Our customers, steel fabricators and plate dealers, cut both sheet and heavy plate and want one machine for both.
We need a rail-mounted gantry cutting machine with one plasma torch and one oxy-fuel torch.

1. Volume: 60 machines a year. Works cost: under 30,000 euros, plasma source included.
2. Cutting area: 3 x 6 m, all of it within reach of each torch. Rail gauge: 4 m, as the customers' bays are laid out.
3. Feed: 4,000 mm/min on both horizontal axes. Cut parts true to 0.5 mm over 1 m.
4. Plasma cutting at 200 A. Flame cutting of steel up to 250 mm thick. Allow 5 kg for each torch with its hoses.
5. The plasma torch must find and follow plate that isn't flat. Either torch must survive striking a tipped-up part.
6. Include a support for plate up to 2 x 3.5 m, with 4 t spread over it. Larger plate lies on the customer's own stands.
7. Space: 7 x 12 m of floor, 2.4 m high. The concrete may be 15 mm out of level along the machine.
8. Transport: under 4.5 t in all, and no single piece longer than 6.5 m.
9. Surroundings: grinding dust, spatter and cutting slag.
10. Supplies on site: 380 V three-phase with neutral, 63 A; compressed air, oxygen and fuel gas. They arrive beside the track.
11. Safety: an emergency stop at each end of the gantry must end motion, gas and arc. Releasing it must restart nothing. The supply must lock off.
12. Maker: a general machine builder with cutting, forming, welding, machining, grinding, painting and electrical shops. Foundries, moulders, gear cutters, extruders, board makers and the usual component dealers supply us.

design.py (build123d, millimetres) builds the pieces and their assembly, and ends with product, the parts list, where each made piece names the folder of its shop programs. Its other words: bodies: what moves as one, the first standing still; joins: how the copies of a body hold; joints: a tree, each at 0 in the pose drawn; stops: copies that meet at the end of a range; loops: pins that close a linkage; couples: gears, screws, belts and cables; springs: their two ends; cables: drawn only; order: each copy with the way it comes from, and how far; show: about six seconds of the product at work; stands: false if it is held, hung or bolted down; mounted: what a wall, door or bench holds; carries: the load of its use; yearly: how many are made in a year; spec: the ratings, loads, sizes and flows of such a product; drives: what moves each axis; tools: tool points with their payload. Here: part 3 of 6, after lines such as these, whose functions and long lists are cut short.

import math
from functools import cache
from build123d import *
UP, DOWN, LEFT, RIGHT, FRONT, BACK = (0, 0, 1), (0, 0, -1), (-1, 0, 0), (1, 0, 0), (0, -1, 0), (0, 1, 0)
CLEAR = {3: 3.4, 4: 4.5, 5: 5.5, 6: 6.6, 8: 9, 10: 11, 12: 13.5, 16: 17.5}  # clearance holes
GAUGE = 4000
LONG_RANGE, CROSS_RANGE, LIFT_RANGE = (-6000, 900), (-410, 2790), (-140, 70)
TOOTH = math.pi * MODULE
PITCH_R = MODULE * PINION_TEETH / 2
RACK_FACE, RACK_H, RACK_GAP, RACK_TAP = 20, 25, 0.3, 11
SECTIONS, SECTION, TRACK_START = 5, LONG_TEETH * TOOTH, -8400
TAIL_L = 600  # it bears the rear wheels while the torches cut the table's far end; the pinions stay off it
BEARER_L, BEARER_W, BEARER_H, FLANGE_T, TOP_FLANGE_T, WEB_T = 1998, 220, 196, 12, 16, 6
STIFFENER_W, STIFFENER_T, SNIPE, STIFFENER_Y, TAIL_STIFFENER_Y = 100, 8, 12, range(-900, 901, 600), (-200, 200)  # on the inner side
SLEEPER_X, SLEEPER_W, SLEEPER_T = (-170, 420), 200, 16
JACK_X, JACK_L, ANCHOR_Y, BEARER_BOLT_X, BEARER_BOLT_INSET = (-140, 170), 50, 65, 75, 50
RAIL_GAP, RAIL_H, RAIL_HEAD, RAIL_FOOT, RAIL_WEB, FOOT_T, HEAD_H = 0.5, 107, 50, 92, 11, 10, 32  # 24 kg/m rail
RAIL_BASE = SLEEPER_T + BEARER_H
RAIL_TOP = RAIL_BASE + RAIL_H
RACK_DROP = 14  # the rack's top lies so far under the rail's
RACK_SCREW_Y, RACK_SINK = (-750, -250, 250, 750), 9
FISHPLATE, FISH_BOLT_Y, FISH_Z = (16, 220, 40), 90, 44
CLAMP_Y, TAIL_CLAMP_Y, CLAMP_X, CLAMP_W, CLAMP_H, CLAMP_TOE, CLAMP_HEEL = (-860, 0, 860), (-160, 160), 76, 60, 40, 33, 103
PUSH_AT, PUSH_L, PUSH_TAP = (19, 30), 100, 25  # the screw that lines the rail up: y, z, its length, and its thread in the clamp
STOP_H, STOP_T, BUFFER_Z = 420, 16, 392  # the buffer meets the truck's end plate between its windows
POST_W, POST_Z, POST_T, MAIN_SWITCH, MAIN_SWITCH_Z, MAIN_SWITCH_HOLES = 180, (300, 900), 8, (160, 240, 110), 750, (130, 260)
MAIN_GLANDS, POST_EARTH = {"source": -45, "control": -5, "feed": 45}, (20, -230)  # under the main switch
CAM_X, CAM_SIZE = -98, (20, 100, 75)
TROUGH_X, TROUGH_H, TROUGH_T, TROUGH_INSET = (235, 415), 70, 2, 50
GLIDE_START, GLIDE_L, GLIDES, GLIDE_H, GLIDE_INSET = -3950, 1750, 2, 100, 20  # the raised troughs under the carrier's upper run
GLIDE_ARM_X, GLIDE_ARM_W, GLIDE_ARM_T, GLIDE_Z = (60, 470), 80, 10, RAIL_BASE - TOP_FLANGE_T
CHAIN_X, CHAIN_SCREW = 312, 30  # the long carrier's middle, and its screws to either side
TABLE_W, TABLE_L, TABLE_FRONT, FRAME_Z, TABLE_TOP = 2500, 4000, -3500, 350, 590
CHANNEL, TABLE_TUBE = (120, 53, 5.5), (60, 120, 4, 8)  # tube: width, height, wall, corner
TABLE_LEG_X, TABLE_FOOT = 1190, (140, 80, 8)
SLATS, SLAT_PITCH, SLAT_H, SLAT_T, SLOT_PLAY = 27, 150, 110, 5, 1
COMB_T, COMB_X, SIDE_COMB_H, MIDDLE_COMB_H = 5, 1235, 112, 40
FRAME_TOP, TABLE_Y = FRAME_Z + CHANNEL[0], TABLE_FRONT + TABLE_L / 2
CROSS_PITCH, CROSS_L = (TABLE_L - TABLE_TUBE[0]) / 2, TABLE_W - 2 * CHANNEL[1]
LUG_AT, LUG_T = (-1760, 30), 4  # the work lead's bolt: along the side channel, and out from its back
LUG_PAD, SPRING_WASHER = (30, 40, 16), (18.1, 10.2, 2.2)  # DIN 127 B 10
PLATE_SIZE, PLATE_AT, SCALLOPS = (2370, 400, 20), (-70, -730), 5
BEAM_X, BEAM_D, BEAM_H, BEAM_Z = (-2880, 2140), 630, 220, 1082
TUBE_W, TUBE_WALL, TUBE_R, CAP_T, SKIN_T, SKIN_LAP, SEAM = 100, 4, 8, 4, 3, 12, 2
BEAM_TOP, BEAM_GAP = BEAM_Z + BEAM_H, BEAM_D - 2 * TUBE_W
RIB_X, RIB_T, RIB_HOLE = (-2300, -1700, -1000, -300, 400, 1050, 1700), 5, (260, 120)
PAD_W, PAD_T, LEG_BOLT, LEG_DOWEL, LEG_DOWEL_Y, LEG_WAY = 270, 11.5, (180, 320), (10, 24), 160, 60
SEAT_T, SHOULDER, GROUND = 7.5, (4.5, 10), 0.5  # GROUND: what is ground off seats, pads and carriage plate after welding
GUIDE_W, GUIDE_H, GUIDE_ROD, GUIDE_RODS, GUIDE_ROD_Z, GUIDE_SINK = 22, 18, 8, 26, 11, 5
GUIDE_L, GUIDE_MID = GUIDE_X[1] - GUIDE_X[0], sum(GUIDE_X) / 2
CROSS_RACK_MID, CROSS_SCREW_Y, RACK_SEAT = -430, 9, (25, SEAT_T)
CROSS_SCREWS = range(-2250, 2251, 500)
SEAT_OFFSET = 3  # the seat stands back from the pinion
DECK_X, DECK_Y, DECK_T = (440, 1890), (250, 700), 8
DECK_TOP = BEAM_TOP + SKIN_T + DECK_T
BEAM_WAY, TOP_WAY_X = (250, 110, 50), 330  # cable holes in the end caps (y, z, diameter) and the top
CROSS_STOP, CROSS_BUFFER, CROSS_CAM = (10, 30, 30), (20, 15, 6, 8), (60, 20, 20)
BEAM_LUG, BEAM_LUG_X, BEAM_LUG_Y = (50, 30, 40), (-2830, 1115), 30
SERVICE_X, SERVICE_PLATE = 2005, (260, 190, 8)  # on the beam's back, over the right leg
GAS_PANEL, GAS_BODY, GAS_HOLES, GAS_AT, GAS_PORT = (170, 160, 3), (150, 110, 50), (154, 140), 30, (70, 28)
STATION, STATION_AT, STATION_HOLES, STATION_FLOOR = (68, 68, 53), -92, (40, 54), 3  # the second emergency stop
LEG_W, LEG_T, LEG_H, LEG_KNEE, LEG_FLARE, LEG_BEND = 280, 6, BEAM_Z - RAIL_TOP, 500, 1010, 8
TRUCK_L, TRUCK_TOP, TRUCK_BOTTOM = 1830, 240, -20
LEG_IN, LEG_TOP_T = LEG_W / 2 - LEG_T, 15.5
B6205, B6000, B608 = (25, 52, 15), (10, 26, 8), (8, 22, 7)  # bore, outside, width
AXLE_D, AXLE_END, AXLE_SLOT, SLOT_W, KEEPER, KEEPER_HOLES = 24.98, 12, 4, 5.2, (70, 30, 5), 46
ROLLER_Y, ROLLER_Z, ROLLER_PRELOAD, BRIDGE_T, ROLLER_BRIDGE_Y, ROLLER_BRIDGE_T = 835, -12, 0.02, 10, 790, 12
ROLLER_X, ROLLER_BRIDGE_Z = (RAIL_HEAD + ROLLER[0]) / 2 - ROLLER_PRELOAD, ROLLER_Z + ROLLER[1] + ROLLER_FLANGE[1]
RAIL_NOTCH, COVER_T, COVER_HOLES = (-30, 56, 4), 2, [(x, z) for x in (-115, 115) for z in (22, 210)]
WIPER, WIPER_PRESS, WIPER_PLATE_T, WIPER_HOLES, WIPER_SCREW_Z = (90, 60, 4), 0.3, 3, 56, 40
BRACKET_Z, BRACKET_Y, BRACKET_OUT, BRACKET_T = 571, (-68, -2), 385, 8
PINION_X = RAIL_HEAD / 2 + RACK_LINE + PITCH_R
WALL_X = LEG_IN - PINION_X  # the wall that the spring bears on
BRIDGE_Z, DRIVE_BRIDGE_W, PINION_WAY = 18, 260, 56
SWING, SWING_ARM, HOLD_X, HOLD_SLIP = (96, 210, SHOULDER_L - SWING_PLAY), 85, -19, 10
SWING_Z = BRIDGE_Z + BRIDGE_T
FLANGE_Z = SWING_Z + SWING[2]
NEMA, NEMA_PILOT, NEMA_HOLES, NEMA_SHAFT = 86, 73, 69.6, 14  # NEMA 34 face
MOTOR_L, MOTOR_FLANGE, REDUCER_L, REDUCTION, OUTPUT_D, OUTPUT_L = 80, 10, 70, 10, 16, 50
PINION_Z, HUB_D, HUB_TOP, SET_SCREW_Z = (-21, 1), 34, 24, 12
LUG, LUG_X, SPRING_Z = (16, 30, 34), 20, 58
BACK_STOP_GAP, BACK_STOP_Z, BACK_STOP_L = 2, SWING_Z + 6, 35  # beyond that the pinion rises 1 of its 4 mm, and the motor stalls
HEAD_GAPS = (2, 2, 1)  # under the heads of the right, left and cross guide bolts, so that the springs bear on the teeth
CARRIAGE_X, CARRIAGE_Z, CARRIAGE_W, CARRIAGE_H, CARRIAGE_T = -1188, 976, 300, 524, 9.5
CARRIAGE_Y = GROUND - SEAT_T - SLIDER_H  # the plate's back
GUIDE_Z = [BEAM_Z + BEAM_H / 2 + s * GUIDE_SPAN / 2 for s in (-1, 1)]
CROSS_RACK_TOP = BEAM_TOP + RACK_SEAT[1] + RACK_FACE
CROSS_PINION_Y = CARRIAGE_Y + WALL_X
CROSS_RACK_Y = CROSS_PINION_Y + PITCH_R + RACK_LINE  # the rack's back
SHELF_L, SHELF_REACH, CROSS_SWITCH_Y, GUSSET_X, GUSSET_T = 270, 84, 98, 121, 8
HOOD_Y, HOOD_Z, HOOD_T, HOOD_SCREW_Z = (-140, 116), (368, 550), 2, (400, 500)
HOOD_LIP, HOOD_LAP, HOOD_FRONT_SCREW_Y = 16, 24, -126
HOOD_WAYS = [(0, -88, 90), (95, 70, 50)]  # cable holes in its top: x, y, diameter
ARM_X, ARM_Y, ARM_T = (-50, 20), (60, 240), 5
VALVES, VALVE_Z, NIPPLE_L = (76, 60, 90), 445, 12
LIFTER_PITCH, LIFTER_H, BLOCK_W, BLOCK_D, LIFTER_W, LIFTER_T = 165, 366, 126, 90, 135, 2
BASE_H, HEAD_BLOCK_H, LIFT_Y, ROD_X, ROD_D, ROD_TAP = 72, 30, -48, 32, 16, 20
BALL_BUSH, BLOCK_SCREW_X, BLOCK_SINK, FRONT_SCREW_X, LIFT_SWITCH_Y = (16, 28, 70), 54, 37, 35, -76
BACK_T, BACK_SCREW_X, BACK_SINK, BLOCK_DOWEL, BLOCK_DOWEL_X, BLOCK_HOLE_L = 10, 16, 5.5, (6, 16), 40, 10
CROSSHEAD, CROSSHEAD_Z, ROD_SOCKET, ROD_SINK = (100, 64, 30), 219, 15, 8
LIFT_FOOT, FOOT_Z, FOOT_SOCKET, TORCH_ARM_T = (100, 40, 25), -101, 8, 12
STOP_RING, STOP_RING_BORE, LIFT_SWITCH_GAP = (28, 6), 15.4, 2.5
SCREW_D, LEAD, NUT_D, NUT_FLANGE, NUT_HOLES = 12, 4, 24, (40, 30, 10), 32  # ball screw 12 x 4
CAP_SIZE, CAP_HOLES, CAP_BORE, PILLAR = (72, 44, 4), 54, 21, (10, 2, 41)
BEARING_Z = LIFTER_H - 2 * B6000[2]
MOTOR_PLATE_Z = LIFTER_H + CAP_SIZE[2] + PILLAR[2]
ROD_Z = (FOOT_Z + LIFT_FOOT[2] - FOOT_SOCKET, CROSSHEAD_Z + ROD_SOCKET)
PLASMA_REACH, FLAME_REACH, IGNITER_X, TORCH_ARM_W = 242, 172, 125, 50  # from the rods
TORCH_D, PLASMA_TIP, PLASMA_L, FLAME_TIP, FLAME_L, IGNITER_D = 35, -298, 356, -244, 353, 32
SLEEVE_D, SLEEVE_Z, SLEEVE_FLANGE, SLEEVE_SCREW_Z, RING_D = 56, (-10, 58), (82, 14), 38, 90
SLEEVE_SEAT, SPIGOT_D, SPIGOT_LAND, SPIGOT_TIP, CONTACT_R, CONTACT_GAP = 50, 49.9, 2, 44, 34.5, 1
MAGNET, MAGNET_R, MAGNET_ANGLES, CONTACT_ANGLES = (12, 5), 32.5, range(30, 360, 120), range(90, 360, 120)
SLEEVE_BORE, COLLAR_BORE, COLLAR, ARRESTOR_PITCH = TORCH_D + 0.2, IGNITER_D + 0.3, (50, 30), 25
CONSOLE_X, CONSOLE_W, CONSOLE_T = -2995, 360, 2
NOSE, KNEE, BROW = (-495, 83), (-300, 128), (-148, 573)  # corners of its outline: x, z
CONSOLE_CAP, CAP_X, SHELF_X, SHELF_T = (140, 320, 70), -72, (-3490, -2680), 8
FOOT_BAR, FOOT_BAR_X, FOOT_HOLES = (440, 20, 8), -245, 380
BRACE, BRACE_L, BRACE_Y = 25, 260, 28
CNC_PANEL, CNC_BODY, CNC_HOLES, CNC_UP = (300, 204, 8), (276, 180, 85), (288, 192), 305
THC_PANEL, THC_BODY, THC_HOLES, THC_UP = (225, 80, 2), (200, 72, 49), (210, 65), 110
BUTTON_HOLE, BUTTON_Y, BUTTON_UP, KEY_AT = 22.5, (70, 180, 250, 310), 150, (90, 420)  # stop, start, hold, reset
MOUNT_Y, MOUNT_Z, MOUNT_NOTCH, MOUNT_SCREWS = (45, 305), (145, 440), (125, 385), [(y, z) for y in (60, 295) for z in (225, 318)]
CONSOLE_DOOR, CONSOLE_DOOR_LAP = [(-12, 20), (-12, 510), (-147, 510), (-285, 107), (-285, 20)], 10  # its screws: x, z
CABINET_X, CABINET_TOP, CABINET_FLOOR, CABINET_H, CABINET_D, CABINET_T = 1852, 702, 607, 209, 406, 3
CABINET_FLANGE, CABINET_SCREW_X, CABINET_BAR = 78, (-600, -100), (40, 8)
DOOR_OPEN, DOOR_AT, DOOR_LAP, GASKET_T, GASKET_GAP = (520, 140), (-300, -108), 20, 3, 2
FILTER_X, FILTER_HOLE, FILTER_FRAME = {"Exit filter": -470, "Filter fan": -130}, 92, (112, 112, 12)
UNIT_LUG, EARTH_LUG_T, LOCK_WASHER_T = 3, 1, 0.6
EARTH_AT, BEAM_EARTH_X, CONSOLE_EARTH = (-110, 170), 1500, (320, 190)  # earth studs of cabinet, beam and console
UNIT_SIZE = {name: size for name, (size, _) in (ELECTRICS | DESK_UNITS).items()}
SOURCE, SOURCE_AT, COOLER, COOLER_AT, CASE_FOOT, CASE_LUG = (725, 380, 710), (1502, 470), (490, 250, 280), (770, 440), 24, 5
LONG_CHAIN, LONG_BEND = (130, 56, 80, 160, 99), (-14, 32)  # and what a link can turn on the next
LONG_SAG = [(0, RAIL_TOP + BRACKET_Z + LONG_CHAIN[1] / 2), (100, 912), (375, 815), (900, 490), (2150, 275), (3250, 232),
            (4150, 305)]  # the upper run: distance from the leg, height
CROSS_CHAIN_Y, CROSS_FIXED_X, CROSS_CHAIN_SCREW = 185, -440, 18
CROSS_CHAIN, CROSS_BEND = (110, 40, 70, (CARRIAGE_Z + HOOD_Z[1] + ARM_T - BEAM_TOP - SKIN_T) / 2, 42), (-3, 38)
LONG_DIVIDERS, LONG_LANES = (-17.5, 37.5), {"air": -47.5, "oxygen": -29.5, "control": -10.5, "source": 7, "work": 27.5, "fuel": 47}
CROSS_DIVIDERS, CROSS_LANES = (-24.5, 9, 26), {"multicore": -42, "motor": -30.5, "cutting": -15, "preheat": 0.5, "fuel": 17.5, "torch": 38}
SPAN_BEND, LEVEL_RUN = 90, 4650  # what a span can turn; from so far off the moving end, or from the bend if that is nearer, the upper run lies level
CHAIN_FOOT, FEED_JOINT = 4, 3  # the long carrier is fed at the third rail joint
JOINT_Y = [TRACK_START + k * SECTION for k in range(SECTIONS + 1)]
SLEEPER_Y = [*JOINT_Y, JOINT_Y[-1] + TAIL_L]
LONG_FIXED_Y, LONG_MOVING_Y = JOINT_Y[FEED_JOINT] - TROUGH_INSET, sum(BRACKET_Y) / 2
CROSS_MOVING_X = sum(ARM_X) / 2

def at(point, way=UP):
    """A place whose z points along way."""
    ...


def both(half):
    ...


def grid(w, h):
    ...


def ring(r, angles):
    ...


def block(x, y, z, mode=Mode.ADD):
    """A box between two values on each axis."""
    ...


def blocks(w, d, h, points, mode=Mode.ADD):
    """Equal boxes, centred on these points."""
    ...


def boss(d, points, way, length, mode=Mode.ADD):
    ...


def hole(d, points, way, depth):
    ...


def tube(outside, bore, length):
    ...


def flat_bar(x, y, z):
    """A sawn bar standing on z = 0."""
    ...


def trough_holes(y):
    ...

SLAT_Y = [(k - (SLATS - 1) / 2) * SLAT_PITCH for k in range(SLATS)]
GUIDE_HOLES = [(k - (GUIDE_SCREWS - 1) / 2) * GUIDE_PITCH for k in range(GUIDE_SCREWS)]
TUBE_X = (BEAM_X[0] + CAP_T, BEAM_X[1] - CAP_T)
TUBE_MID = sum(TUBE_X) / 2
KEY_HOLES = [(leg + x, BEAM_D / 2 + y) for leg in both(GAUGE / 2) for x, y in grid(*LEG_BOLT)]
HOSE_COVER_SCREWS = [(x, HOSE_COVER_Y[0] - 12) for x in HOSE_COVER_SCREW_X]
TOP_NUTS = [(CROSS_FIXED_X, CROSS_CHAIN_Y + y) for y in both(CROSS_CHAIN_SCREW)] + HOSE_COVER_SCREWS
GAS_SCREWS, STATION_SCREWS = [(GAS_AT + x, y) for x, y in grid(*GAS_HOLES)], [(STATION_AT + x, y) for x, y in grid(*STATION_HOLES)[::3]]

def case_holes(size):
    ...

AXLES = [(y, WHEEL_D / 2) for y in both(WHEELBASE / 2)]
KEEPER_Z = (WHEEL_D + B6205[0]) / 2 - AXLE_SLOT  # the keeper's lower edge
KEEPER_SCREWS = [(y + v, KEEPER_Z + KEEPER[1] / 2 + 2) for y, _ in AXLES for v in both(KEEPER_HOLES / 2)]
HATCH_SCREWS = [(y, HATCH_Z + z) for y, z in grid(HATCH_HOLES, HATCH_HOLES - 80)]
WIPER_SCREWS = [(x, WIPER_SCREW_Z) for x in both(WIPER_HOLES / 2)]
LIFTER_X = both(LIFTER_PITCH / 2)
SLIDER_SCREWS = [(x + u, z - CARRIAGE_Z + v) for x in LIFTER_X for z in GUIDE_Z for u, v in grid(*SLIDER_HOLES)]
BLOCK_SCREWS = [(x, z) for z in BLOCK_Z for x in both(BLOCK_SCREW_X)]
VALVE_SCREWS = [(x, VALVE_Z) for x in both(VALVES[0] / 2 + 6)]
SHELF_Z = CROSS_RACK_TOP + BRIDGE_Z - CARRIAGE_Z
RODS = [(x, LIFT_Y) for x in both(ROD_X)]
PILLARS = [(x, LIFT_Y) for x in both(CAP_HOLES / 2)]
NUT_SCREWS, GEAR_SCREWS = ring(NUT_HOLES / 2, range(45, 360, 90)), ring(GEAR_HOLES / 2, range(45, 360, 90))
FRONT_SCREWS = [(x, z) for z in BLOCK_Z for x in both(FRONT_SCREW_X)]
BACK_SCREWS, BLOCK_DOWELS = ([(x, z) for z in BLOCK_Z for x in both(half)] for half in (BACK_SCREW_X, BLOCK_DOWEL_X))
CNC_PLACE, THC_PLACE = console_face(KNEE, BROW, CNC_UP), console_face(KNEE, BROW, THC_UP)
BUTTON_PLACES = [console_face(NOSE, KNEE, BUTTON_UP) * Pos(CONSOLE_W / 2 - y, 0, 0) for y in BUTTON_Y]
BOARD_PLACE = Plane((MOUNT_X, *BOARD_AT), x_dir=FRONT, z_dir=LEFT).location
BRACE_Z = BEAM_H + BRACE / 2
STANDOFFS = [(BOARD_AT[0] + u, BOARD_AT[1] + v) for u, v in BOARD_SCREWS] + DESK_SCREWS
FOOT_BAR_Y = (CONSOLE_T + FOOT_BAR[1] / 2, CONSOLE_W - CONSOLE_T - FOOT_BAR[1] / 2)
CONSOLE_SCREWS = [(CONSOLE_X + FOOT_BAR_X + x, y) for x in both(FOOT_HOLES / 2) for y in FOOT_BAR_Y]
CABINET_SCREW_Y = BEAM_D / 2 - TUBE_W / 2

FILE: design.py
def make_filter(depth):
    """A louvred frame with its mat; it snaps into a square hole, and the sheet's face lies on z = 0."""
    half, top = FILTER_HOLE / 2 - 0.2, FILTER_FRAME[2]
    with BuildPart() as unit:
        add(flat_bar(*FILTER_FRAME))
        fillet(unit.edges().filter_by(Axis.Z), 4)
        block(both(half), both(half), (-depth, 0))
        with BuildSketch(Plane.XZ):
            Polygon((0, -COVER_T), (0, -7), (half, -7), (half + 0.8, -COVER_T), align=None)
            mirror(about=Plane.YZ)
        extrude(amount=10, both=True)
        hole(2 * half - 6, [(0, 0, 0)], DOWN, depth)
        blocks(2 * half - 6, 6, 10, [(0, y, top) for y in range(-40, 41, 10)], Mode.SUBTRACT)
    return unit.part


def make_electric_unit(name):
    """A bought case with two lugs, cooling ribs and a row of terminals."""
    length, width, height = UNIT_SIZE[name]
    with BuildPart() as unit:
        add(flat_bar(length, width, height - 8))
        block(both(length / 2 + 12), both(8), (0, UNIT_LUG))
        block(both(0.4 * length), (width / 2 - 12, width / 2), (0, height))
        blocks(length, 6, 5, [(0, -width / 2, z) for z in range(10, height - 12, 10)], Mode.SUBTRACT)
        hole(5, [(0.35 * length * k / 2, width / 2 - 6, height) for k in range(-2, 3)], DOWN, 3)
        hole(CLEAR[3], [(x, 0, 0) for x in both(length / 2 + 6)], UP, UNIT_LUG)
    return unit.part


def make_earth_lug():
    with BuildPart() as lug:
        add(tube(11, 5.3, EARTH_LUG_T))
        block((4, 20), both(2.5), (0, EARTH_LUG_T))
        boss(5, [(11, 0, 3)], RIGHT, 9)
    return lug.part


# Plasma source and cooler

def case_feet(size):
    for x in both(case_holes(size)[0][0]):
        block((x - 15, x + 15), both(size[1] / 2 + 22), (0, CASE_LUG))
        block((x - 15, x + 15), both(size[1] / 2 - 10), (0, CASE_FOOT))
    hole(CLEAR[6], [(x, y, 0) for x, y in case_holes(size)], UP, CASE_LUG)


def make_plasma_source():
    """Inverter source of 200 A; its controls and the torch face -x, its supplies +x."""
    x, y, top = SOURCE[0] / 2, SOURCE[1] / 2, CASE_FOOT + SOURCE[2]
    with BuildPart() as source:
        with BuildSketch(Plane.XZ):
            Polygon((20 - x, CASE_FOOT), (x, CASE_FOOT), (x, top - 240), (x - 60, top), (32 - x, top), (-x, top - 220), (-x, CASE_FOOT + 50),
                    align=None)
        extrude(amount=y, both=True)
        fillet(source.edges().filter_by(Axis.Y), 14)
        case_feet(SOURCE)
        blocks(3, 4, SOURCE[2], [(u, v, CASE_FOOT + SOURCE[2] / 2) for u in (36 - x, x - 64) for v in both(y)], Mode.SUBTRACT)  # seams of the bezels
        blocks(70, 24, 420, [(110 - x, v, 290) for v in both(y)], Mode.SUBTRACT)  # louvred air inlets
        blocks(58, 48, 10, [(110 - x, v, z) for v in both(y) for z in range(90, 500, 20)], Mode.SUBTRACT)
        for side in both(1):
            hole(9, [(u, side * y, z) for u in (45 - x, 0, x - 75) for z in (CASE_FOOT + 22, top - 22)], (0, -side, 0), 2)  # cover screws
        with Locations(*[at((u, 0, top + 16), BACK) for u in (70 - x, x - 100)]):
            Torus(15, 4.5)  # lifting eyes
        boss(34, [(-x, v, 130) for v in (-120, -40)], LEFT, 28)  # torch and control sockets
        boss(20, [(-x, v, 250) for v in (-60, 0)], LEFT, 20)  # water
        boss(34, [(x, v, z) for v, z in ((-40, 110), (-120, 460))], RIGHT, 24)  # work lead, mains
        block((x, x + 80), (-70, -20), (340, 390))  # air filter with regulator
        boss(44, [(x + 54, -45, 240)], UP, 200)
    return source.part


def make_water_cooler():
    x, y, top = COOLER[0] / 2, COOLER[1] / 2, CASE_FOOT + COOLER[2]
    with BuildPart() as cooler:
        block(both(x), both(y), (CASE_FOOT, top))
        fillet(cooler.edges().filter_by(Axis.X).group_by(Axis.Z)[-1], 10)
        with BuildSketch(Plane.YZ.offset(x)):
            with Locations((0, CASE_FOOT + COOLER[2] / 2)):
                RectangleRounded(COOLER[1] + 6, COOLER[2] + 6, 12)
        extrude(amount=-28)  # bezel
        case_feet(COOLER)
        blocks(38, 24, 9, [(u, -y, z) for u in range(-20, 180, 50) for z in range(85, 255, 28)], Mode.SUBTRACT)  # louvres
        boss(18, [(x, v, 240) for v in (-30, 30)], RIGHT, 16)
        with BuildLine(Plane.XZ) as handle:
            FilletPolyline((-70, top - 2), (-70, top + 60), (70, top + 60), (70, top - 2), radius=40)
        with BuildSketch(Plane.XY.offset(top - 2)):
            with Locations((-70, 0)):
                Circle(8)
        sweep(path=handle.line)
    return cooler.part


# Cable carriers: each lies in the XY plane of its own frame, and runs from its fixed end round the bend to its moving end

def carrier_link(size, dividers=()):
    """Inner cheeks with pins at x = 0, outer cheeks with eyes at x = pitch, and two crossbars."""
    width, height, pitch = size[:3]
    r, cheek, pin = height / 2 - 0.2, 0.075 * height, 0.3 * height
    with BuildPart() as link:
        for x, z, toward in ((0, width / 2 - 2 * cheek - 0.2, 1), (pitch, width / 2 - cheek, -1)):
            with BuildSketch(Plane.XY.offset(z), Plane.XY.offset(-z - cheek)):
                with Locations((x, 0)):
                    Circle(r)
                with Locations((x + toward * 0.3 * pitch, 0)):
                    Rectangle(0.6 * pitch, 2 * r)
            extrude(amount=cheek)
        blocks(0.2 * pitch, 2 * r, 2 * cheek, [(pitch / 2, 0, z) for z in both(width / 2 - cheek)])
        hole(pin + 0.2, [(pitch, 0, -width / 2)], UP, width)
        boss(pin, [(0, 0, z) for z in (-width / 2, width / 2 - 2 * cheek)], UP, 2 * cheek)
        blocks(0.3 * pitch, 4, width - cheek, [(pitch / 2, y, 0) for y in both(height / 2 - 7)])
        for z in dividers:
            blocks(0.3 * pitch, height - 14, 2, [(pitch / 2, 0, z)])
    return link.part


def make_long_link():
    return carrier_link(LONG_CHAIN, LONG_DIVIDERS)


def make_cross_link():
    return carrier_link(CROSS_CHAIN, CROSS_DIVIDERS)


def make_carrier_end(size, screw, apart, side):
    """A link with a foot on that side in place of its crossbars."""
    width, height, pitch = size[:3]
    inside = width / 2 - 0.15 * height - 0.2
    with BuildPart() as end:
        add(carrier_link(size))
        block((0, pitch), both(height), both(inside), Mode.SUBTRACT)
        block((0.38 * pitch, 0.62 * pitch), (side * height / 2, side * (height / 2 - CHAIN_FOOT)), both(width / 2 - 1))
        hole(CLEAR[screw], [(pitch / 2, side * height / 2, z) for z in both(apart)], (0, -side, 0), CHAIN_FOOT)
    return end.part


def smooth(knots, u):
    """The height at u on a smooth curve through the knots, level at both ends."""
    slopes = [0, *[(b[1] - a[1]) / (b[0] - a[0]) for a, b in zip(knots, knots[2:])], 0]
    k = max(i for i, knot in enumerate(knots[:-1]) if knot[0] <= u)
    (u0, a), (u1, b) = knots[k:k + 2]
    t, h = (u - u0) / (u1 - u0), u1 - u0
    return (1 + 2 * t) * (1 - t) ** 2 * a + t * (1 - t) ** 2 * h * slopes[k] + t * t * (3 - 2 * t) * b + t * t * (t - 1) * h * slopes[k + 1]


def lay(size, fixed, moving, sag=None):
    """The pins of a carrier between its two end pins: the bend lies where the links just reach."""
    pitch, r, links = size[2:]
    knots = [*(sag or [(0, moving[1])]), (LEVEL_RUN, fixed[1] + 2 * r)]

    def pins(bend):
        span = moving[0] - bend
        way = [(bend + x, fixed[1] + r + y) for x, y in ring(r, range(270, 89, -2))]
        way += [(moving[0] - u, smooth(knots, min(u * max(1, LEVEL_RUN / span), LEVEL_RUN)))
                for u in reversed(range(0, int(span), 25))] + [(moving[0] + links * pitch, moving[1])]
        found = [fixed]
        for a, b in zip([fixed, *way], way):
            while len(found) <= links and math.dist(found[-1], b) >= pitch:
                along = [(q - p) / math.dist(a, b) for p, q in zip(a, b)]
                ahead = sum((p - last) * u for p, last, u in zip(a, found[-1], along))
                reach = math.sqrt(ahead ** 2 - math.dist(a, found[-1]) ** 2 + pitch ** 2) - ahead
                found.append((a[0] + reach * along[0], a[1] + reach * along[1]))
        return found

    bend = (fixed[0] + moving[0] + math.pi * r - links * pitch) / 2
    for _ in range(6):
        bend += (moving[0] - pins(bend)[-1][0]) / 2
    return pins(bend)


@cache
def long_pins(travel=0):
    _, height, pitch = LONG_CHAIN[:3]
    return lay(LONG_CHAIN, (LONG_FIXED_Y - pitch / 2, SLEEPER_T + TROUGH_T + height / 2),
               (BEAM_D / 2 + LONG_MOVING_Y - pitch / 2 + travel, RAIL_TOP + BRACKET_Z + height / 2), LONG_SAG)


@cache
def cross_pins(travel=0):
    _, height, pitch, r, _ = CROSS_CHAIN
    low = BEAM_TOP + SKIN_T + height / 2
    return lay(CROSS_CHAIN, (CROSS_FIXED_X - pitch / 2, low), (CARRIAGE_X + CROSS_MOVING_X - pitch / 2 + travel, low + 2 * r))


def headings(pins):
    return [90 + math.degrees(math.atan2(a[0] - b[0], b[1] - a[1])) for a, b in zip(pins, pins[1:])]


def bends(pins):
    """How far each link is turned on the one before."""
    return [a - b for a, b in zip([180, *headings(pins)], headings(pins))]


def chain_places(frame, pins, pitch):
    """The fixed end, the links and the moving end."""
    return [frame * Pos(pins[0][0] + pitch, pins[0][1]) * Rot(0, 0, 180),
            *[frame * Pos(*pin) * Rot(0, 0, a) for pin, a in zip(pins, [*headings(pins), 0])]]


# Where the copies stand

def on(frames, *places):
    """Each place in each frame."""
    return [f * (p if isinstance(p, Location) else Pos(*p)) for f in frames for p in places]


def mesh(offset):
    """The turn of a pinion whose axis lies so far along the rack from the middle of a gap."""
    return Rot(0, 0, math.degrees((offset % TOOTH) / PITCH_R))


HALF_TURN = Rot(0, 0, 180)
SIDES = [(GAUGE / 2, Location()), (-GAUGE / 2, HALF_TURN)]  # right, left
TRACKS = [Pos(x, y + SECTION / 2, 0) * turn for x, turn in SIDES for y in JOINT_Y[:-1]]
TAILS = [Pos(x, JOINT_Y[-1] + TAIL_L / 2, 0) * turn for x, turn in SIDES]
SLEEPERS = [Pos(x, y, 0) * turn for x, turn in SIDES for y in SLEEPER_Y]
TRACK_ENDS = [Pos(x, y, SLEEPER_T) * turn for x, _ in SIDES for y, turn in ((SLEEPER_Y[0], Location()), (SLEEPER_Y[-1], HALF_TURN))]
FISHPLATES = [Pos(x, y, RAIL_BASE + FISH_Z) * turn * Pos(RAIL_WEB / 2, 0, 0) for x, turn in SIDES for y in JOINT_Y[1:]]
CLAMPS = [p for frames, ys in ((TRACKS, CLAMP_Y), (TAILS, TAIL_CLAMP_Y))
          for p in on(frames, *[turn * Pos(CLAMP_X, y, RAIL_BASE) for _, turn in SIDES for y in ys])]
CAM_Y = [BEAM_D / 2 + end + s * (CAM_SIZE[1] / 2 + 10) for end, s in zip(LONG_RANGE, both(1))]
GLIDE_TROUGHS = [Pos(GAUGE / 2, GLIDE_START + (k + 0.5) * GLIDE_L, GLIDE_Z) for k in range(GLIDES)]
POST = Plane((GAUGE / 2, SLEEPER_Y[-1] + STOP_T + POST_T, MAIN_SWITCH_Z), x_dir=LEFT, z_dir=BACK).location
TRACK_EARTH = POST * Pos(*POST_EARTH) * Rot(0, 0, 90)
TROUGH_SCREWS = [(GAUGE / 2 + x, middle + SECTION / 2 + y, SLEEPER_T + TROUGH_T) for middle in JOINT_Y[:-1]
                 for x, y in trough_holes(SECTION / 2 - TROUGH_INSET)]
UNDER_FEET = [p for p in TROUGH_SCREWS if abs(p[1] - JOINT_Y[FEED_JOINT]) < SLEEPER_W]  # these also hold the carrier's end and the supply box
TABLE = [Pos(0, TABLE_Y, 0)]
TABLE_LEGS = [(x, k * CROSS_PITCH / 2) for x in (TABLE_LEG_X, -TABLE_LEG_X, 0) for k in range(-2, 3)]  # right side, left side, middle
LUG_PLACE = Pos(CROSS_L / 2 + LUG_AT[1], TABLE_Y + LUG_AT[0], FRAME_Z - LUG_PAD[2] - LUG_T)
LEGS = [Pos(x, BEAM_D / 2, RAIL_TOP) * turn for x, turn in SIDES]
TRUCK_ENDS = on(LEGS, Location(), HALF_TURN)
WHEELS = on(LEGS, *[at((0, y, z), RIGHT) for y, z in AXLES])
ROLLERS = on(TRUCK_ENDS[:2], *[(x, ROLLER_Y, ROLLER_Z) for x in both(ROLLER_X)])
DRIVES = [*on(LEGS, (PINION_X, 0, -RACK_DROP)), Pos(CARRIAGE_X, CROSS_PINION_Y, CROSS_RACK_TOP) * Rot(0, 0, -90)]  # right, left, cross
PINIONS = [d * mesh(s) for d, s in zip(DRIVES, (BEAM_D / 2 - TRACK_START, TRACK_START - BEAM_D / 2, CARRIAGE_X - CROSS_RACK_MID))]
GUIDES = [Plane((GUIDE_MID, 0, z), x_dir=RIGHT, z_dir=FRONT).location for z in GUIDE_Z]
STOP_X = [CARRIAGE_X + end + s * (GUSSET_X + GUSSET_T / 2 + 12 + CROSS_BUFFER[1] + CROSS_STOP[0] / 2) for end, s in zip(CROSS_RANGE, both(1))]
SERVICE = Plane((SERVICE_X, BEAM_D + SERVICE_PLATE[2], BEAM_Z + BEAM_H / 2), x_dir=LEFT, z_dir=BACK).location
CROSS_STOPS = [Pos(x, 24, BEAM_TOP) * turn for x, turn in zip(STOP_X, (Location(), HALF_TURN))]
CARRIAGE = [Pos(CARRIAGE_X, 0, CARRIAGE_Z)]
FACE_Y = CARRIAGE_Y - CARRIAGE_T
LIFTERS = on(CARRIAGE, *[(x, FACE_Y, 0) for x in LIFTER_X])  # plasma, flame
SPINDLES = on(LIFTERS, (0, LIFT_Y, 0))
PLASMA, FLAME, IGNITER = SPINDLES[0] * Pos(0, -PLASMA_REACH, 0), SPINDLES[1] * Pos(0, -FLAME_REACH, 0), SPINDLES[1] * Pos(IGNITER_X, -FLAME_REACH, 0)
TORCH_SEATS, COLLAR_PLACE = on([PLASMA, FLAME], (0, 0, FOOT_Z)), IGNITER * Pos(0, 0, FOOT_Z + COLLAR[1]) * Rot(0, 180, 0)
CONTACTS = on(TORCH_SEATS, *[at((x, y, 0), DOWN) for x, y in ring(CONTACT_R, CONTACT_ANGLES)])
WALLS = (LEG_T, LEG_T, CARRIAGE_T)  # what each drive's guide bolt and back stop pass through
CONSOLE, CABINET = [Pos(CONSOLE_X, 0, BEAM_Z)], [Pos(CABINET_X, BEAM_D / 2, BEAM_Z - CABINET_BAR[1])]
SWITCHES = on(CONSOLE, *BUTTON_PLACES, at((0, *KEY_AT), RIGHT))
COVER_Y = CABINET_D / 2 + CABINET_T + GASKET_GAP
CASES = [Pos(*SOURCE_AT, DECK_TOP), Pos(*COOLER_AT, DECK_TOP)]
LONG_LINKS = chain_places(Plane((GAUGE / 2 + CHAIN_X, 0, 0), x_dir=BACK, z_dir=RIGHT).location, long_pins(), LONG_CHAIN[2])
CROSS_LINKS = chain_places(Plane((0, CROSS_CHAIN_Y, 0), x_dir=RIGHT, z_dir=FRONT).location, cross_pins(), CROSS_CHAIN[2])
GEAR_MOTOR_Z = MOTOR_PLATE_Z + CAP_SIZE[2]
HOOD_FRONT_SCREWS = on(CARRIAGE, *[at((s * CARRIAGE_W / 2, HOOD_FRONT_SCREW_Y, z), (s, 0, 0)) for s in both(1) for z in HOOD_SCREW_Z])
EARTHS = [CABINET[0] * Pos(*EARTH_AT, CABINET_T - CABINET_H), Plane((BEAM_EARTH_X, BEAM_D / 2, BEAM_TOP), x_dir=RIGHT, z_dir=DOWN).location,
          CONSOLE[0] * Plane((-CONSOLE_T, *CONSOLE_EARTH), x_dir=UP, z_dir=LEFT).location]  # on the sheets' inner faces, which are left bare there

PLACES = {
    "Sleeper": SLEEPERS,
    "Jack screw": on(SLEEPERS, *[(x, 0, JACK_L) for x in JACK_X]),
    "Jack nut": on(SLEEPERS, *[(x, 0, SLEEPER_T) for x in JACK_X]),
    "Bottom flange": on(TRACKS, (0, 0, SLEEPER_T)),
    "Bearer web": on(TRACKS, (0, 0, SLEEPER_T + FLANGE_T)),
    "Top flange": on(TRACKS, (0, 0, RAIL_BASE - TOP_FLANGE_T)),
    "Tail bottom flange": on(TAILS, (0, 0, SLEEPER_T)),
    "Tail web": on(TAILS, (0, 0, SLEEPER_T + FLANGE_T)),
    "Tail top flange": on(TAILS, (0, 0, RAIL_BASE - TOP_FLANGE_T)),
    "Stiffener": [p for frames, ys in ((TRACKS, STIFFENER_Y), (TAILS, TAIL_STIFFENER_Y))
                  for p in on(frames, *[(-WEB_T / 2, y, SLEEPER_T + FLANGE_T) for y in ys])],
    "Bearer bolt": [Pos(x + u, y, SLEEPER_T + FLANGE_T) for u in both(BEARER_BOLT_X) for x, _ in SIDES for a, b in zip(SLEEPER_Y, SLEEPER_Y[1:])
                    for y in (a + BEARER_BOLT_INSET, b - BEARER_BOLT_INSET)],
    "Rail": on(TRACKS, (0, 0, RAIL_BASE)),
    "Tail rail": on(TAILS, (0, 0, RAIL_BASE)),
    "Fishplate": FISHPLATES,
    "Fishplate bolt": on(FISHPLATES, *[at((FISHPLATE[0], y, 0), RIGHT) for y in both(FISH_BOLT_Y)]),
    "Long rack": on(TRACKS, Pos(RAIL_HEAD / 2, 0, RAIL_TOP - RACK_DROP - RACK_FACE / 2) * Rot(0, 0, -90)),
    "Long rack screw": on(TRACKS, *[at((RACK_SINK - RAIL_HEAD / 2, y, RAIL_TOP - RACK_DROP - RACK_FACE / 2), LEFT) for y in RACK_SCREW_Y]),
    "Rail clamp": CLAMPS,
    "Clamp bolt": on(CLAMPS, (0, 0, CLAMP_H)),
    "Push screw": on(CLAMPS, at((RAIL_WEB / 2 + PUSH_L - CLAMP_X, *PUSH_AT), RIGHT)),
    "End stop": TRACK_ENDS,
    "Track buffer": on(TRACK_ENDS, at((0, 0, BUFFER_Z), BACK)),
    "Limit cam": [*[Pos(-GAUGE / 2 - CAM_X, y, RAIL_BASE) for y in CAM_Y], Pos(GAUGE / 2 + CAM_X, CAM_Y[1], RAIL_BASE)],  # the third squares the gantry
    "Switch post": [POST],
    "Main switch": [POST],
    "Main switch screw": on([POST], *[(x, y, POST_T / 2) for x, y in grid(*MAIN_SWITCH_HOLES)]),
    "Track earth lug": [TRACK_EARTH],
    "Track earth washer": on([TRACK_EARTH], (0, 0, EARTH_LUG_T)),
    "Track earth screw": on([TRACK_EARTH], (0, 0, EARTH_LUG_T + LOCK_WASHER_T)),

    "Glide arm": [Pos(GAUGE / 2, GLIDE_START + k * GLIDE_L, GLIDE_Z) for k in range(GLIDES + 1)],
    "Glide trough": GLIDE_TROUGHS,
    "Glide screw": on(GLIDE_TROUGHS, *[(x, y, TROUGH_T) for x, y in trough_holes(GLIDE_L / 2 - GLIDE_INSET)]),
    "Trough": on(TRACKS[:SECTIONS], (0, 0, SLEEPER_T)),
    "Trough screw": [Pos(*p) for p in TROUGH_SCREWS if p not in UNDER_FEET],
    "Supply box": [Pos(GAUGE / 2 + CHAIN_X, JOINT_Y[FEED_JOINT] + TROUGH_INSET, SLEEPER_T + TROUGH_T)],
    "Long fixed end": LONG_LINKS[:1],
    "Long link": LONG_LINKS[1:-1],
    "Long moving end": LONG_LINKS[-1:],
    "Long carrier screw": [Pos(x, y, z + CHAIN_FOOT) for x, y, z in UNDER_FEET],
    "Bracket screw": on(LEGS[:1], *[(CHAIN_X + x, LONG_MOVING_Y, BRACKET_Z + CHAIN_FOOT) for x in both(CHAIN_SCREW)]),
    "Table foot": on(TABLE, *[(x, y, 0) for x, y in TABLE_LEGS]),
    "Table leg": on(TABLE, *[Plane((x, y + CHANNEL[1] / 2 - 5, (FRAME_Z + TABLE_FOOT[2]) / 2), x_dir=UP, z_dir=FRONT).location
                             for x, y in TABLE_LEGS]),
    "Cross tube": on(TABLE, *[(0, y, FRAME_Z + CHANNEL[0] / 2) for y in (-CROSS_PITCH, 0, CROSS_PITCH)]),
    "Middle tube": on(TABLE, *[Pos(0, y, FRAME_Z + CHANNEL[0] / 2) * Rot(0, 0, 90) for y in both(CROSS_PITCH / 2)]),
    "Side channel": on(TABLE, *[turn * Plane((CROSS_L / 2, 0, FRAME_Z + CHANNEL[0] / 2), x_dir=BACK, z_dir=RIGHT).location for _, turn in SIDES]),
    "Side comb": on(TABLE, *[(x, 0, FRAME_TOP) for x in (COMB_X, -COMB_X)]),
    "Middle comb": on(TABLE, (0, 0, FRAME_TOP)),
    "Slat": on(TABLE, *[(0, y, TABLE_TOP - SLAT_H) for y in SLAT_Y]),
    "Workpiece": [Pos(*PLATE_AT, TABLE_TOP)],
    "Work lug": [LUG_PLACE],
    "Lug bolt": [LUG_PLACE * at((0, 0, -SPRING_WASHER[2]), DOWN)],
    "Lug washer": [LUG_PLACE * at((0, 0, 0), DOWN)],
    "Lug pad": [LUG_PLACE * Pos(0, 0, LUG_T)],
    "Inner side": on(LEGS, (-LEG_W / 2, 0, 0)),
    "Outer side": on(LEGS, (LEG_IN, 0, 0)),
    "Leg front": TRUCK_ENDS,
    "Leg top": on(LEGS, (0, 0, LEG_H - LEG_TOP_T)),
    "Drive bridge": on(LEGS, (0, 0, BRIDGE_Z - RACK_DROP)),
    "Pinion guard": DRIVES[:2],
    "Roller bridge": on(TRUCK_ENDS, (0, ROLLER_Y, ROLLER_BRIDGE_Z)),
    "Truck end": on(TRUCK_ENDS, (0, (TRUCK_L - LEG_T) / 2, 0)),
    "Truck cover": on(TRUCK_ENDS, (0, (TRUCK_L + COVER_T) / 2, 0)),
    "Truck cover screw": on(TRUCK_ENDS, *[at((x, TRUCK_L / 2 + COVER_T, z), BACK) for x, z in COVER_HOLES]),
    "Wiper": on(TRUCK_ENDS, (0, TRUCK_L / 2 + COVER_T, 0)),
    "Wiper plate": on(TRUCK_ENDS, (0, TRUCK_L / 2 + COVER_T + WIPER[2], 0)),
    "Wiper screw": on(TRUCK_ENDS, *[at((x, TRUCK_L / 2 + COVER_T + WIPER[2] + WIPER_PLATE_T, z), BACK) for x, z in WIPER_SCREWS]),
    "Hatch": on(LEGS, (LEG_W / 2, 0, 0)),
    "Hatch screw": on(LEGS, *[at((LEG_W / 2 + COVER_T, y, z), RIGHT) for y, z in HATCH_SCREWS]),
    "Chain bracket": on(LEGS[:1], (0, 0, BRACKET_Z)),
    "Wheel": WHEELS,
    "Wheel bearing inner": on(WHEELS, (0, 0, -B6205[2]), (0, 0, 0)),
    "Wheel bearing outer": on(WHEELS, (0, 0, -B6205[2]), (0, 0, 0)),
    "Circlip": on(WHEELS, (0, 0, B6205[2])),
    "Axle": on(LEGS, *[(0, y, z) for y, z in AXLES]),
    "Axle spacer": on(WHEELS, (0, 0, B6205[2]), at((0, 0, -B6205[2]), DOWN)),
    "Keeper": on(LEGS, *[(LEG_W / 2, y, KEEPER_Z) for y, _ in AXLES]),
    "Keeper screw": on(LEGS, *[at((LEG_W / 2 + KEEPER[2], y, z), RIGHT) for y, z in KEEPER_SCREWS]),
    "Guide roller inner": ROLLERS,
    "Guide roller outer": [p * turn for p, (_, turn) in zip(ROLLERS, 2 * SIDES)],
    "Roller nut": on(ROLLERS, (0, 0, ROLLER_BRIDGE_Z + ROLLER_BRIDGE_T - ROLLER_Z)),
    "Limit switch": [*on(LEGS, (CAM_X, 0, CAM_SIZE[2] - RAIL_H + 2)), Pos(CARRIAGE_X, CROSS_SWITCH_Y, BEAM_TOP + SKIN_T + CROSS_CAM[2] + 2)],
    "Limit switch nut": [*on(LEGS, at((CAM_X, 0, BRIDGE_Z - RACK_DROP), DOWN)), Pos(CARRIAGE_X, CROSS_SWITCH_Y, CROSS_RACK_TOP + SWING_Z)],
    "Swing plate": on(DRIVES, (0, 0, SWING_Z)),
    "Spring lug": on(DRIVES, (LUG_X - LUG[0] / 2, SWING_ARM, FLANGE_Z)),
    "Shoulder screw": on(DRIVES, (0, -SWING_ARM, SWING_Z), (HOLD_X, SWING_ARM, SWING_Z)),
    "Mesh spring": on(DRIVES, at((LUG_X, SWING_ARM, SPRING_Z), RIGHT)),
    "Guide bolt": [d * at((WALL_X + t + gap, SWING_ARM, SPRING_Z), RIGHT) for d, t, gap in zip(DRIVES, WALLS, HEAD_GAPS)],
    "Guide bolt nut": on(DRIVES, at((LUG_X - LUG[0], SWING_ARM, SPRING_Z), LEFT)),
    "Back stop": on(DRIVES, at((SWING[0] / 2 + BACK_STOP_GAP + BACK_STOP_L, SWING_ARM, BACK_STOP_Z), RIGHT)),
    "Back stop nut": [d * at((WALL_X + t, SWING_ARM, BACK_STOP_Z), RIGHT) for d, t in zip(DRIVES, WALLS)],
    "Reducer case": on(DRIVES, (0, 0, FLANGE_Z)),
    "Reducer input": on(DRIVES, (0, 0, FLANGE_Z)),
    "Reducer output": on(PINIONS, (0, 0, FLANGE_Z)),
    "Reducer screw": on(DRIVES, *[at((x, y, SWING_Z + 6.5), DOWN) for x, y in grid(NEMA_HOLES, NEMA_HOLES)]),
    "Stepper stator": on(DRIVES, (0, 0, FLANGE_Z + REDUCER_L)),
    "Stepper rotor": on(DRIVES, (0, 0, FLANGE_Z + REDUCER_L)),
    "Stepper screw": on(DRIVES, *[(x, y, FLANGE_Z + REDUCER_L + MOTOR_FLANGE) for x, y in grid(NEMA_HOLES, NEMA_HOLES)]),
    "Pinion": PINIONS,
    "Key": PINIONS,
    "Pinion set screw": on(PINIONS, at((OUTPUT_D / 2 + 2 + 6, 0, SET_SCREW_Z), RIGHT)),
    "Beam tube": [Pos(TUBE_MID, y, BEAM_Z + BEAM_H / 2) for y in (TUBE_W / 2, BEAM_D - TUBE_W / 2)],
    "Beam rib": [Pos(x, BEAM_D / 2, BEAM_Z + BEAM_H / 2) for x in RIB_X],
    "Beam top": [Pos(0, BEAM_D / 2, BEAM_TOP)],
    "Beam floor": [Pos(0, BEAM_D / 2, BEAM_Z)],
    "Overhang floor": [Pos(0, BEAM_D / 2, BEAM_Z)],
    "Cabinet bar": on(CABINET, *[(0, y, 0) for y in both(CABINET_SCREW_Y)]),
    "Carrier nut": [at((x, y, BEAM_TOP), DOWN) for x, y in TOP_NUTS],
    "Hole plug": [Pos(x, y, BEAM_TOP + SKIN_T) for x, y in KEY_HOLES],
    "Hose cover": [Pos(0, 0, BEAM_TOP + SKIN_T)],
    "Hose cover screw": [Pos(x, y, BEAM_TOP + SKIN_T + COVER_T) for x, y in HOSE_COVER_SCREWS],
    "Beam lug": [Pos(x, BEAM_LUG_Y, BEAM_Z - BEAM_LUG[2] - drop) for x, drop in zip(BEAM_LUG_X, (SHELF_T, 0))],
    "Service plate": on([SERVICE], (0, 0, -SERVICE_PLATE[2])),
    "Gas panel": on([SERVICE], (GAS_AT, 0, 0)),
    "Gas panel screw": on([SERVICE], *[(x, y, GAS_PANEL[2]) for x, y in GAS_SCREWS]),
    "Stop station": on([SERVICE], (STATION_AT, 0, 0)),
    "Stop station screw": on([SERVICE], *[(x, y, STATION_FLOOR) for x, y in STATION_SCREWS]),
    "Beam cap": [Pos(x, 0, BEAM_Z) for x in (BEAM_X[0], TUBE_X[1])],
    "Cap grommet": [at((x, BEAM_WAY[0], BEAM_Z + BEAM_WAY[1]), RIGHT) for x in (BEAM_X[0], TUBE_X[1])],
    "Top grommet": [Pos(TOP_WAY_X, BEAM_D / 2, BEAM_TOP)],
    "Leg pad": on(LEGS, (0, 0, LEG_H)),
    "Leg bolt": on(LEGS, *[(x, y, LEG_H + PAD_T) for x, y in grid(*LEG_BOLT)]),
    "Leg dowel": on(LEGS, *[(0, y, LEG_H - 13) for y in both(LEG_DOWEL_Y)]),
    "Guide seat": GUIDES,
    "Guide shoulder": on(GUIDES[:1], (0, -(GUIDE_W + SHOULDER[0]) / 2, 0)),
    "Guide": on(GUIDES, (0, 0, SEAT_T)),
    "Guide screw": on(GUIDES, *[(x, 0, SEAT_T + GUIDE_H - GUIDE_SINK) for x in GUIDE_HOLES]),
    "Slider": on(GUIDES, *[(CARRIAGE_X - GUIDE_MID + x, 0, SEAT_T) for x in LIFTER_X]),
    "Rack seat": [Pos(CROSS_RACK_MID, CROSS_RACK_Y - CROSS_SCREW_Y + SEAT_OFFSET, BEAM_TOP)],
    "Cross rack": [Pos(CROSS_RACK_MID, CROSS_RACK_Y, CROSS_RACK_TOP - RACK_FACE / 2) * HALF_TURN],
    "Cross rack screw": [Pos(CROSS_RACK_MID + x, CROSS_RACK_Y - CROSS_SCREW_Y, CROSS_RACK_TOP) for x in CROSS_SCREWS],
    "Cross stop": CROSS_STOPS,
    "Cross buffer": on(CROSS_STOPS, at((CROSS_STOP[0] / 2, 0, CROSS_STOP[2] / 2), RIGHT)),
    "Cross cam": [Pos(CARRIAGE_X + end + s * (CROSS_CAM[0] / 2 + 8), CROSS_SWITCH_Y + 4, BEAM_TOP + SKIN_T) for end, s in zip(CROSS_RANGE, both(1))],
    "Deck": [Pos(0, 0, DECK_TOP - DECK_T)],
    "Plasma source": CASES[:1],
    "Water cooler": CASES[1:],
    "Case screw": [case * Pos(x, y, CASE_LUG) for case, size in zip(CASES, (SOURCE, COOLER)) for x, y in case_holes(size)],
    "Cross fixed end": CROSS_LINKS[:1],
    "Cross link": CROSS_LINKS[1:-1],
    "Cross moving end": CROSS_LINKS[-1:],
    "Cross carrier screw": [Pos(x, CROSS_CHAIN_Y + y, z + CHAIN_FOOT)
                            for x, z in ((CROSS_FIXED_X, BEAM_TOP + SKIN_T), (CARRIAGE_X + CROSS_MOVING_X, CARRIAGE_Z + HOOD_Z[1] + ARM_T))
                            for y in both(CROSS_CHAIN_SCREW)],
    "Carriage plate": on(CARRIAGE, (0, CARRIAGE_Y, 0)),
    "Slider screw": on(CARRIAGE, *[at((x, FACE_Y, z), FRONT) for x, z in SLIDER_SCREWS]),
    "Drive shelf": on(DRIVES[2:], (0, 0, BRIDGE_Z)),
    "Shelf gusset": on(CARRIAGE, *[(x, CARRIAGE_Y, SHELF_Z) for x in both(GUSSET_X)]),
    "Hood": CARRIAGE,
    "Motor cap": on(SPINDLES, (0, 0, HOOD_Z[1])),
    "Hood side": on(CARRIAGE, *[(x, 0, 0) for x in both((CARRIAGE_W + HOOD_T) / 2)]),
    "Hood screw": on(CARRIAGE, *[at((s * (CARRIAGE_W / 2 + HOOD_T), CARRIAGE_Y - CARRIAGE_T / 2, z), (s, 0, 0)) for s in both(1)
                                 for z in HOOD_SCREW_Z]),
    "Hood front": CARRIAGE,
    "Hood nut": on(HOOD_FRONT_SCREWS, at((0, 0, 0), DOWN)),
    "Hood front screw": on(HOOD_FRONT_SCREWS, (0, 0, 2 * HOOD_T)),
    "Hose grommet": on(CARRIAGE, at((*HOOD_WAYS[0][:2], HOOD_Z[1]), DOWN)),
    "Sheet grommet": on(CARRIAGE, at((*HOOD_WAYS[1][:2], HOOD_Z[1]), DOWN)) + on(CONSOLE, at((0, *BEAM_WAY[:2]), LEFT)),
    "Chain arm": on(CARRIAGE, (0, 0, HOOD_Z[1])),
    "Valve bank": on(CARRIAGE, (0, FACE_Y, VALVE_Z)),
    "Valve screw": on(CARRIAGE, *[at((x, FACE_Y - 4, z), FRONT) for x, z in VALVE_SCREWS]),
    "Lifter base": LIFTERS,
    "Lifter head": on(LIFTERS, (0, 0, LIFTER_H - HEAD_BLOCK_H)),
    "Lifter back": LIFTERS,
    "Block dowel": on(LIFTERS, *[at((x, BLOCK_DOWEL[1] / 2 - BACK_T, z), FRONT) for x, z in BLOCK_DOWELS]),
    "Lifter back screw": on(LIFTERS, *[at((x, -BACK_SINK, z), BACK) for x, z in BACK_SCREWS]),
    "Block screw": on(LIFTERS, *[at((x, BLOCK_SINK - BLOCK_D, z), FRONT) for x, z in BLOCK_SCREWS]),
    "Lifter cover": LIFTERS,
    "Lifter cover screw": on(LIFTERS, *[at((x, -BLOCK_D - LIFTER_T, z), FRONT) for x, z in FRONT_SCREWS]),
    "Ball bush": on(LIFTERS, *[(x, y, BASE_H - BALL_BUSH[2]) for x, y in RODS]),
    "Lift switch": on(LIFTERS, at((0, LIFT_SWITCH_Y, CROSSHEAD_Z + LIFT_RANGE[0] - LIFT_SWITCH_GAP), DOWN),
                      (0, LIFT_SWITCH_Y, CROSSHEAD_Z + CROSSHEAD[2] + LIFT_RANGE[1] + LIFT_SWITCH_GAP)),
    "Lift switch nut": on(LIFTERS, (0, LIFT_SWITCH_Y, BASE_H), at((0, LIFT_SWITCH_Y, LIFTER_H - HEAD_BLOCK_H), DOWN)),
    "Tail bearing inner": on(SPINDLES, (0, 0, BASE_H - B608[2])),
    "Tail bearing outer": on(SPINDLES, (0, 0, BASE_H - B608[2])),
    "Screw bearing inner": on(SPINDLES, (0, 0, BEARING_Z), (0, 0, BEARING_Z + B6000[2])),
    "Screw bearing outer": on(SPINDLES, (0, 0, BEARING_Z), (0, 0, BEARING_Z + B6000[2])),
    "Ball screw": on(SPINDLES, (0, 0, BEARING_Z)),
    "Lock nut": on(SPINDLES, (0, 0, LIFTER_H)),
    "Ball nut": on(SPINDLES, (0, 0, CROSSHEAD_Z + CROSSHEAD[2])),
    "Ball nut screw": on(SPINDLES, *[(x, y, CROSSHEAD_Z + CROSSHEAD[2] + NUT_FLANGE[2]) for x, y in NUT_SCREWS]),
    "Crosshead": on(SPINDLES, (0, 0, CROSSHEAD_Z)),
    "Lift rod": on(LIFTERS, *[(x, y, ROD_Z[0]) for x, y in RODS]),
    "Stop ring": on(LIFTERS, *[(x, y, z) for z in (CROSSHEAD_Z - STOP_RING[1], FOOT_Z + LIFT_FOOT[2]) for x, y in RODS]),
    "Rod screw": on(LIFTERS, *[(x, y, CROSSHEAD_Z + CROSSHEAD[2] - ROD_SINK) for x, y in RODS]),
    "Lifter foot": on(SPINDLES, (0, 0, FOOT_Z)),
    "Arm screw": on(LIFTERS, *[at((x, y, FOOT_Z - TORCH_ARM_T), DOWN) for x, y in RODS]),
    "Bearing cap": on(SPINDLES, (0, 0, LIFTER_H)),
    "Pillar": on(LIFTERS, *[(x, y, LIFTER_H + CAP_SIZE[2]) for x, y in PILLARS]),
    "Motor plate": on(SPINDLES, (0, 0, MOTOR_PLATE_Z)),
    "Pillar screw": on(LIFTERS, *[(x, y, GEAR_MOTOR_Z) for x, y in PILLARS]),
    "Coupling": on(SPINDLES, (0, 0, LIFTER_H + 12)),
    "Lift motor": on(SPINDLES, (0, 0, GEAR_MOTOR_Z)),
    "Lift motor shaft": on(SPINDLES, (0, 0, GEAR_MOTOR_Z)),
    "Lift motor screw": on(SPINDLES, *[at((x, y, MOTOR_PLATE_Z), DOWN) for x, y in GEAR_SCREWS]),
    "Plasma arm": on(SPINDLES[:1], (0, 0, FOOT_Z)),
    "Torch sleeve": TORCH_SEATS,
    "Magnet": on(TORCH_SEATS, *[(x, y, 0) for x, y in ring(MAGNET_R, MAGNET_ANGLES)]),
    "Contact switch": on(CONTACTS, (0, 0, CONTACT_GAP)),
    "Contact switch nut": on(CONTACTS, (0, 0, TORCH_ARM_T)),
    "Plasma torch": on([PLASMA], (0, 0, PLASMA_TIP)),
    "Flame arm": on(SPINDLES[1:], (0, 0, FOOT_Z)),
    "Torch collar": [COLLAR_PLACE],
    "Torch lock screw": [*on(TORCH_SEATS, at((0, -TORCH_D / 2 - 16, SLEEVE_SCREW_Z), FRONT)),
                         COLLAR_PLACE * at((0, -IGNITER_D / 2 - 16, COLLAR[1] / 3), FRONT)],
    "Flame torch": on([FLAME], (0, 0, FLAME_TIP)),
    "Flashback arrestor": on([FLAME], *[(x, 0, FLAME_TIP + FLAME_L + 40) for x in both(ARRESTOR_PITCH)]),
    "Fuel arrestor": on([FLAME], (0, 0, FLAME_TIP + FLAME_L + 40)),
    "Igniter": on([IGNITER], (0, 0, FLAME_TIP)),
    "Console shelf": [Pos(BEAM_X[0], 0, BEAM_Z)],
    "Console brace": on(CONSOLE, (0, BRACE_Y, BRACE_Z)),
    "Brace screw": on(CONSOLE, at((-CONSOLE_T, BRACE_Y, BRACE_Z), LEFT)),
    "Console side": CONSOLE,
    "Door side": on(CONSOLE, (0, CONSOLE_W - CONSOLE_T, 0)),
    "Console door": on(CONSOLE, (0, CONSOLE_W, 0)),
    "Door nut": on(CONSOLE, *[at((x, CONSOLE_W - CONSOLE_T, z), FRONT) for x, z in CONSOLE_DOOR]),
    "Door screw": on(CONSOLE, *[at((x, CONSOLE_W + CONSOLE_T, z), BACK) for x, z in CONSOLE_DOOR]),
    "Mounting plate": on(CONSOLE, (-CONSOLE_T, 0, 0)),
    "Mounting nut": on(CONSOLE, *[at((-2 * CONSOLE_T, y, z), LEFT) for y, z in MOUNT_SCREWS]),
    "Mounting screw": on(CONSOLE, *[at((0, y, z), RIGHT) for y, z in MOUNT_SCREWS]),
    "Console panel": CONSOLE,
    "Console back": CONSOLE,
    "Console cap": on(CONSOLE, (CAP_X, CONSOLE_W / 2, BROW[1])),
    "Foot bar": on(CONSOLE, *[(FOOT_BAR_X, y, 0) for y in FOOT_BAR_Y]),
    "Console screw": [at((x, y, BEAM_Z - SHELF_T), DOWN) for x, y in CONSOLE_SCREWS],
    "CNC unit": on(CONSOLE, CNC_PLACE),
    "CNC screw": on(on(CONSOLE, CNC_PLACE), *[(x, y, CNC_PANEL[2]) for x, y in grid(*CNC_HOLES)]),
    "CNC nut": on(on(CONSOLE, CNC_PLACE), *[at((x, y, -CONSOLE_T), DOWN) for x, y in grid(*CNC_HOLES)]),
    "Controller nut": on(on(CONSOLE, THC_PLACE), *[at((x, y, -CONSOLE_T), DOWN) for x, y in grid(*THC_HOLES)]),
    "Height controller": on(CONSOLE, THC_PLACE),
    "Controller screw": on(on(CONSOLE, THC_PLACE), *[(x, y, THC_PANEL[2]) for x, y in grid(*THC_HOLES)]),
    "Emergency stop": SWITCHES[:1],
    "Push button": SWITCHES[1:3],
    "Reset button": SWITCHES[3:4],
    "Key switch": SWITCHES[4:],
    "Switch nut": on(SWITCHES, at((0, 0, -CONSOLE_T), DOWN)),
    "Relay board": on(CONSOLE, BOARD_PLACE),
    "Standoff": on(CONSOLE, *[at((-CONSOLE_T, y, z), LEFT) for y, z in STANDOFFS]),
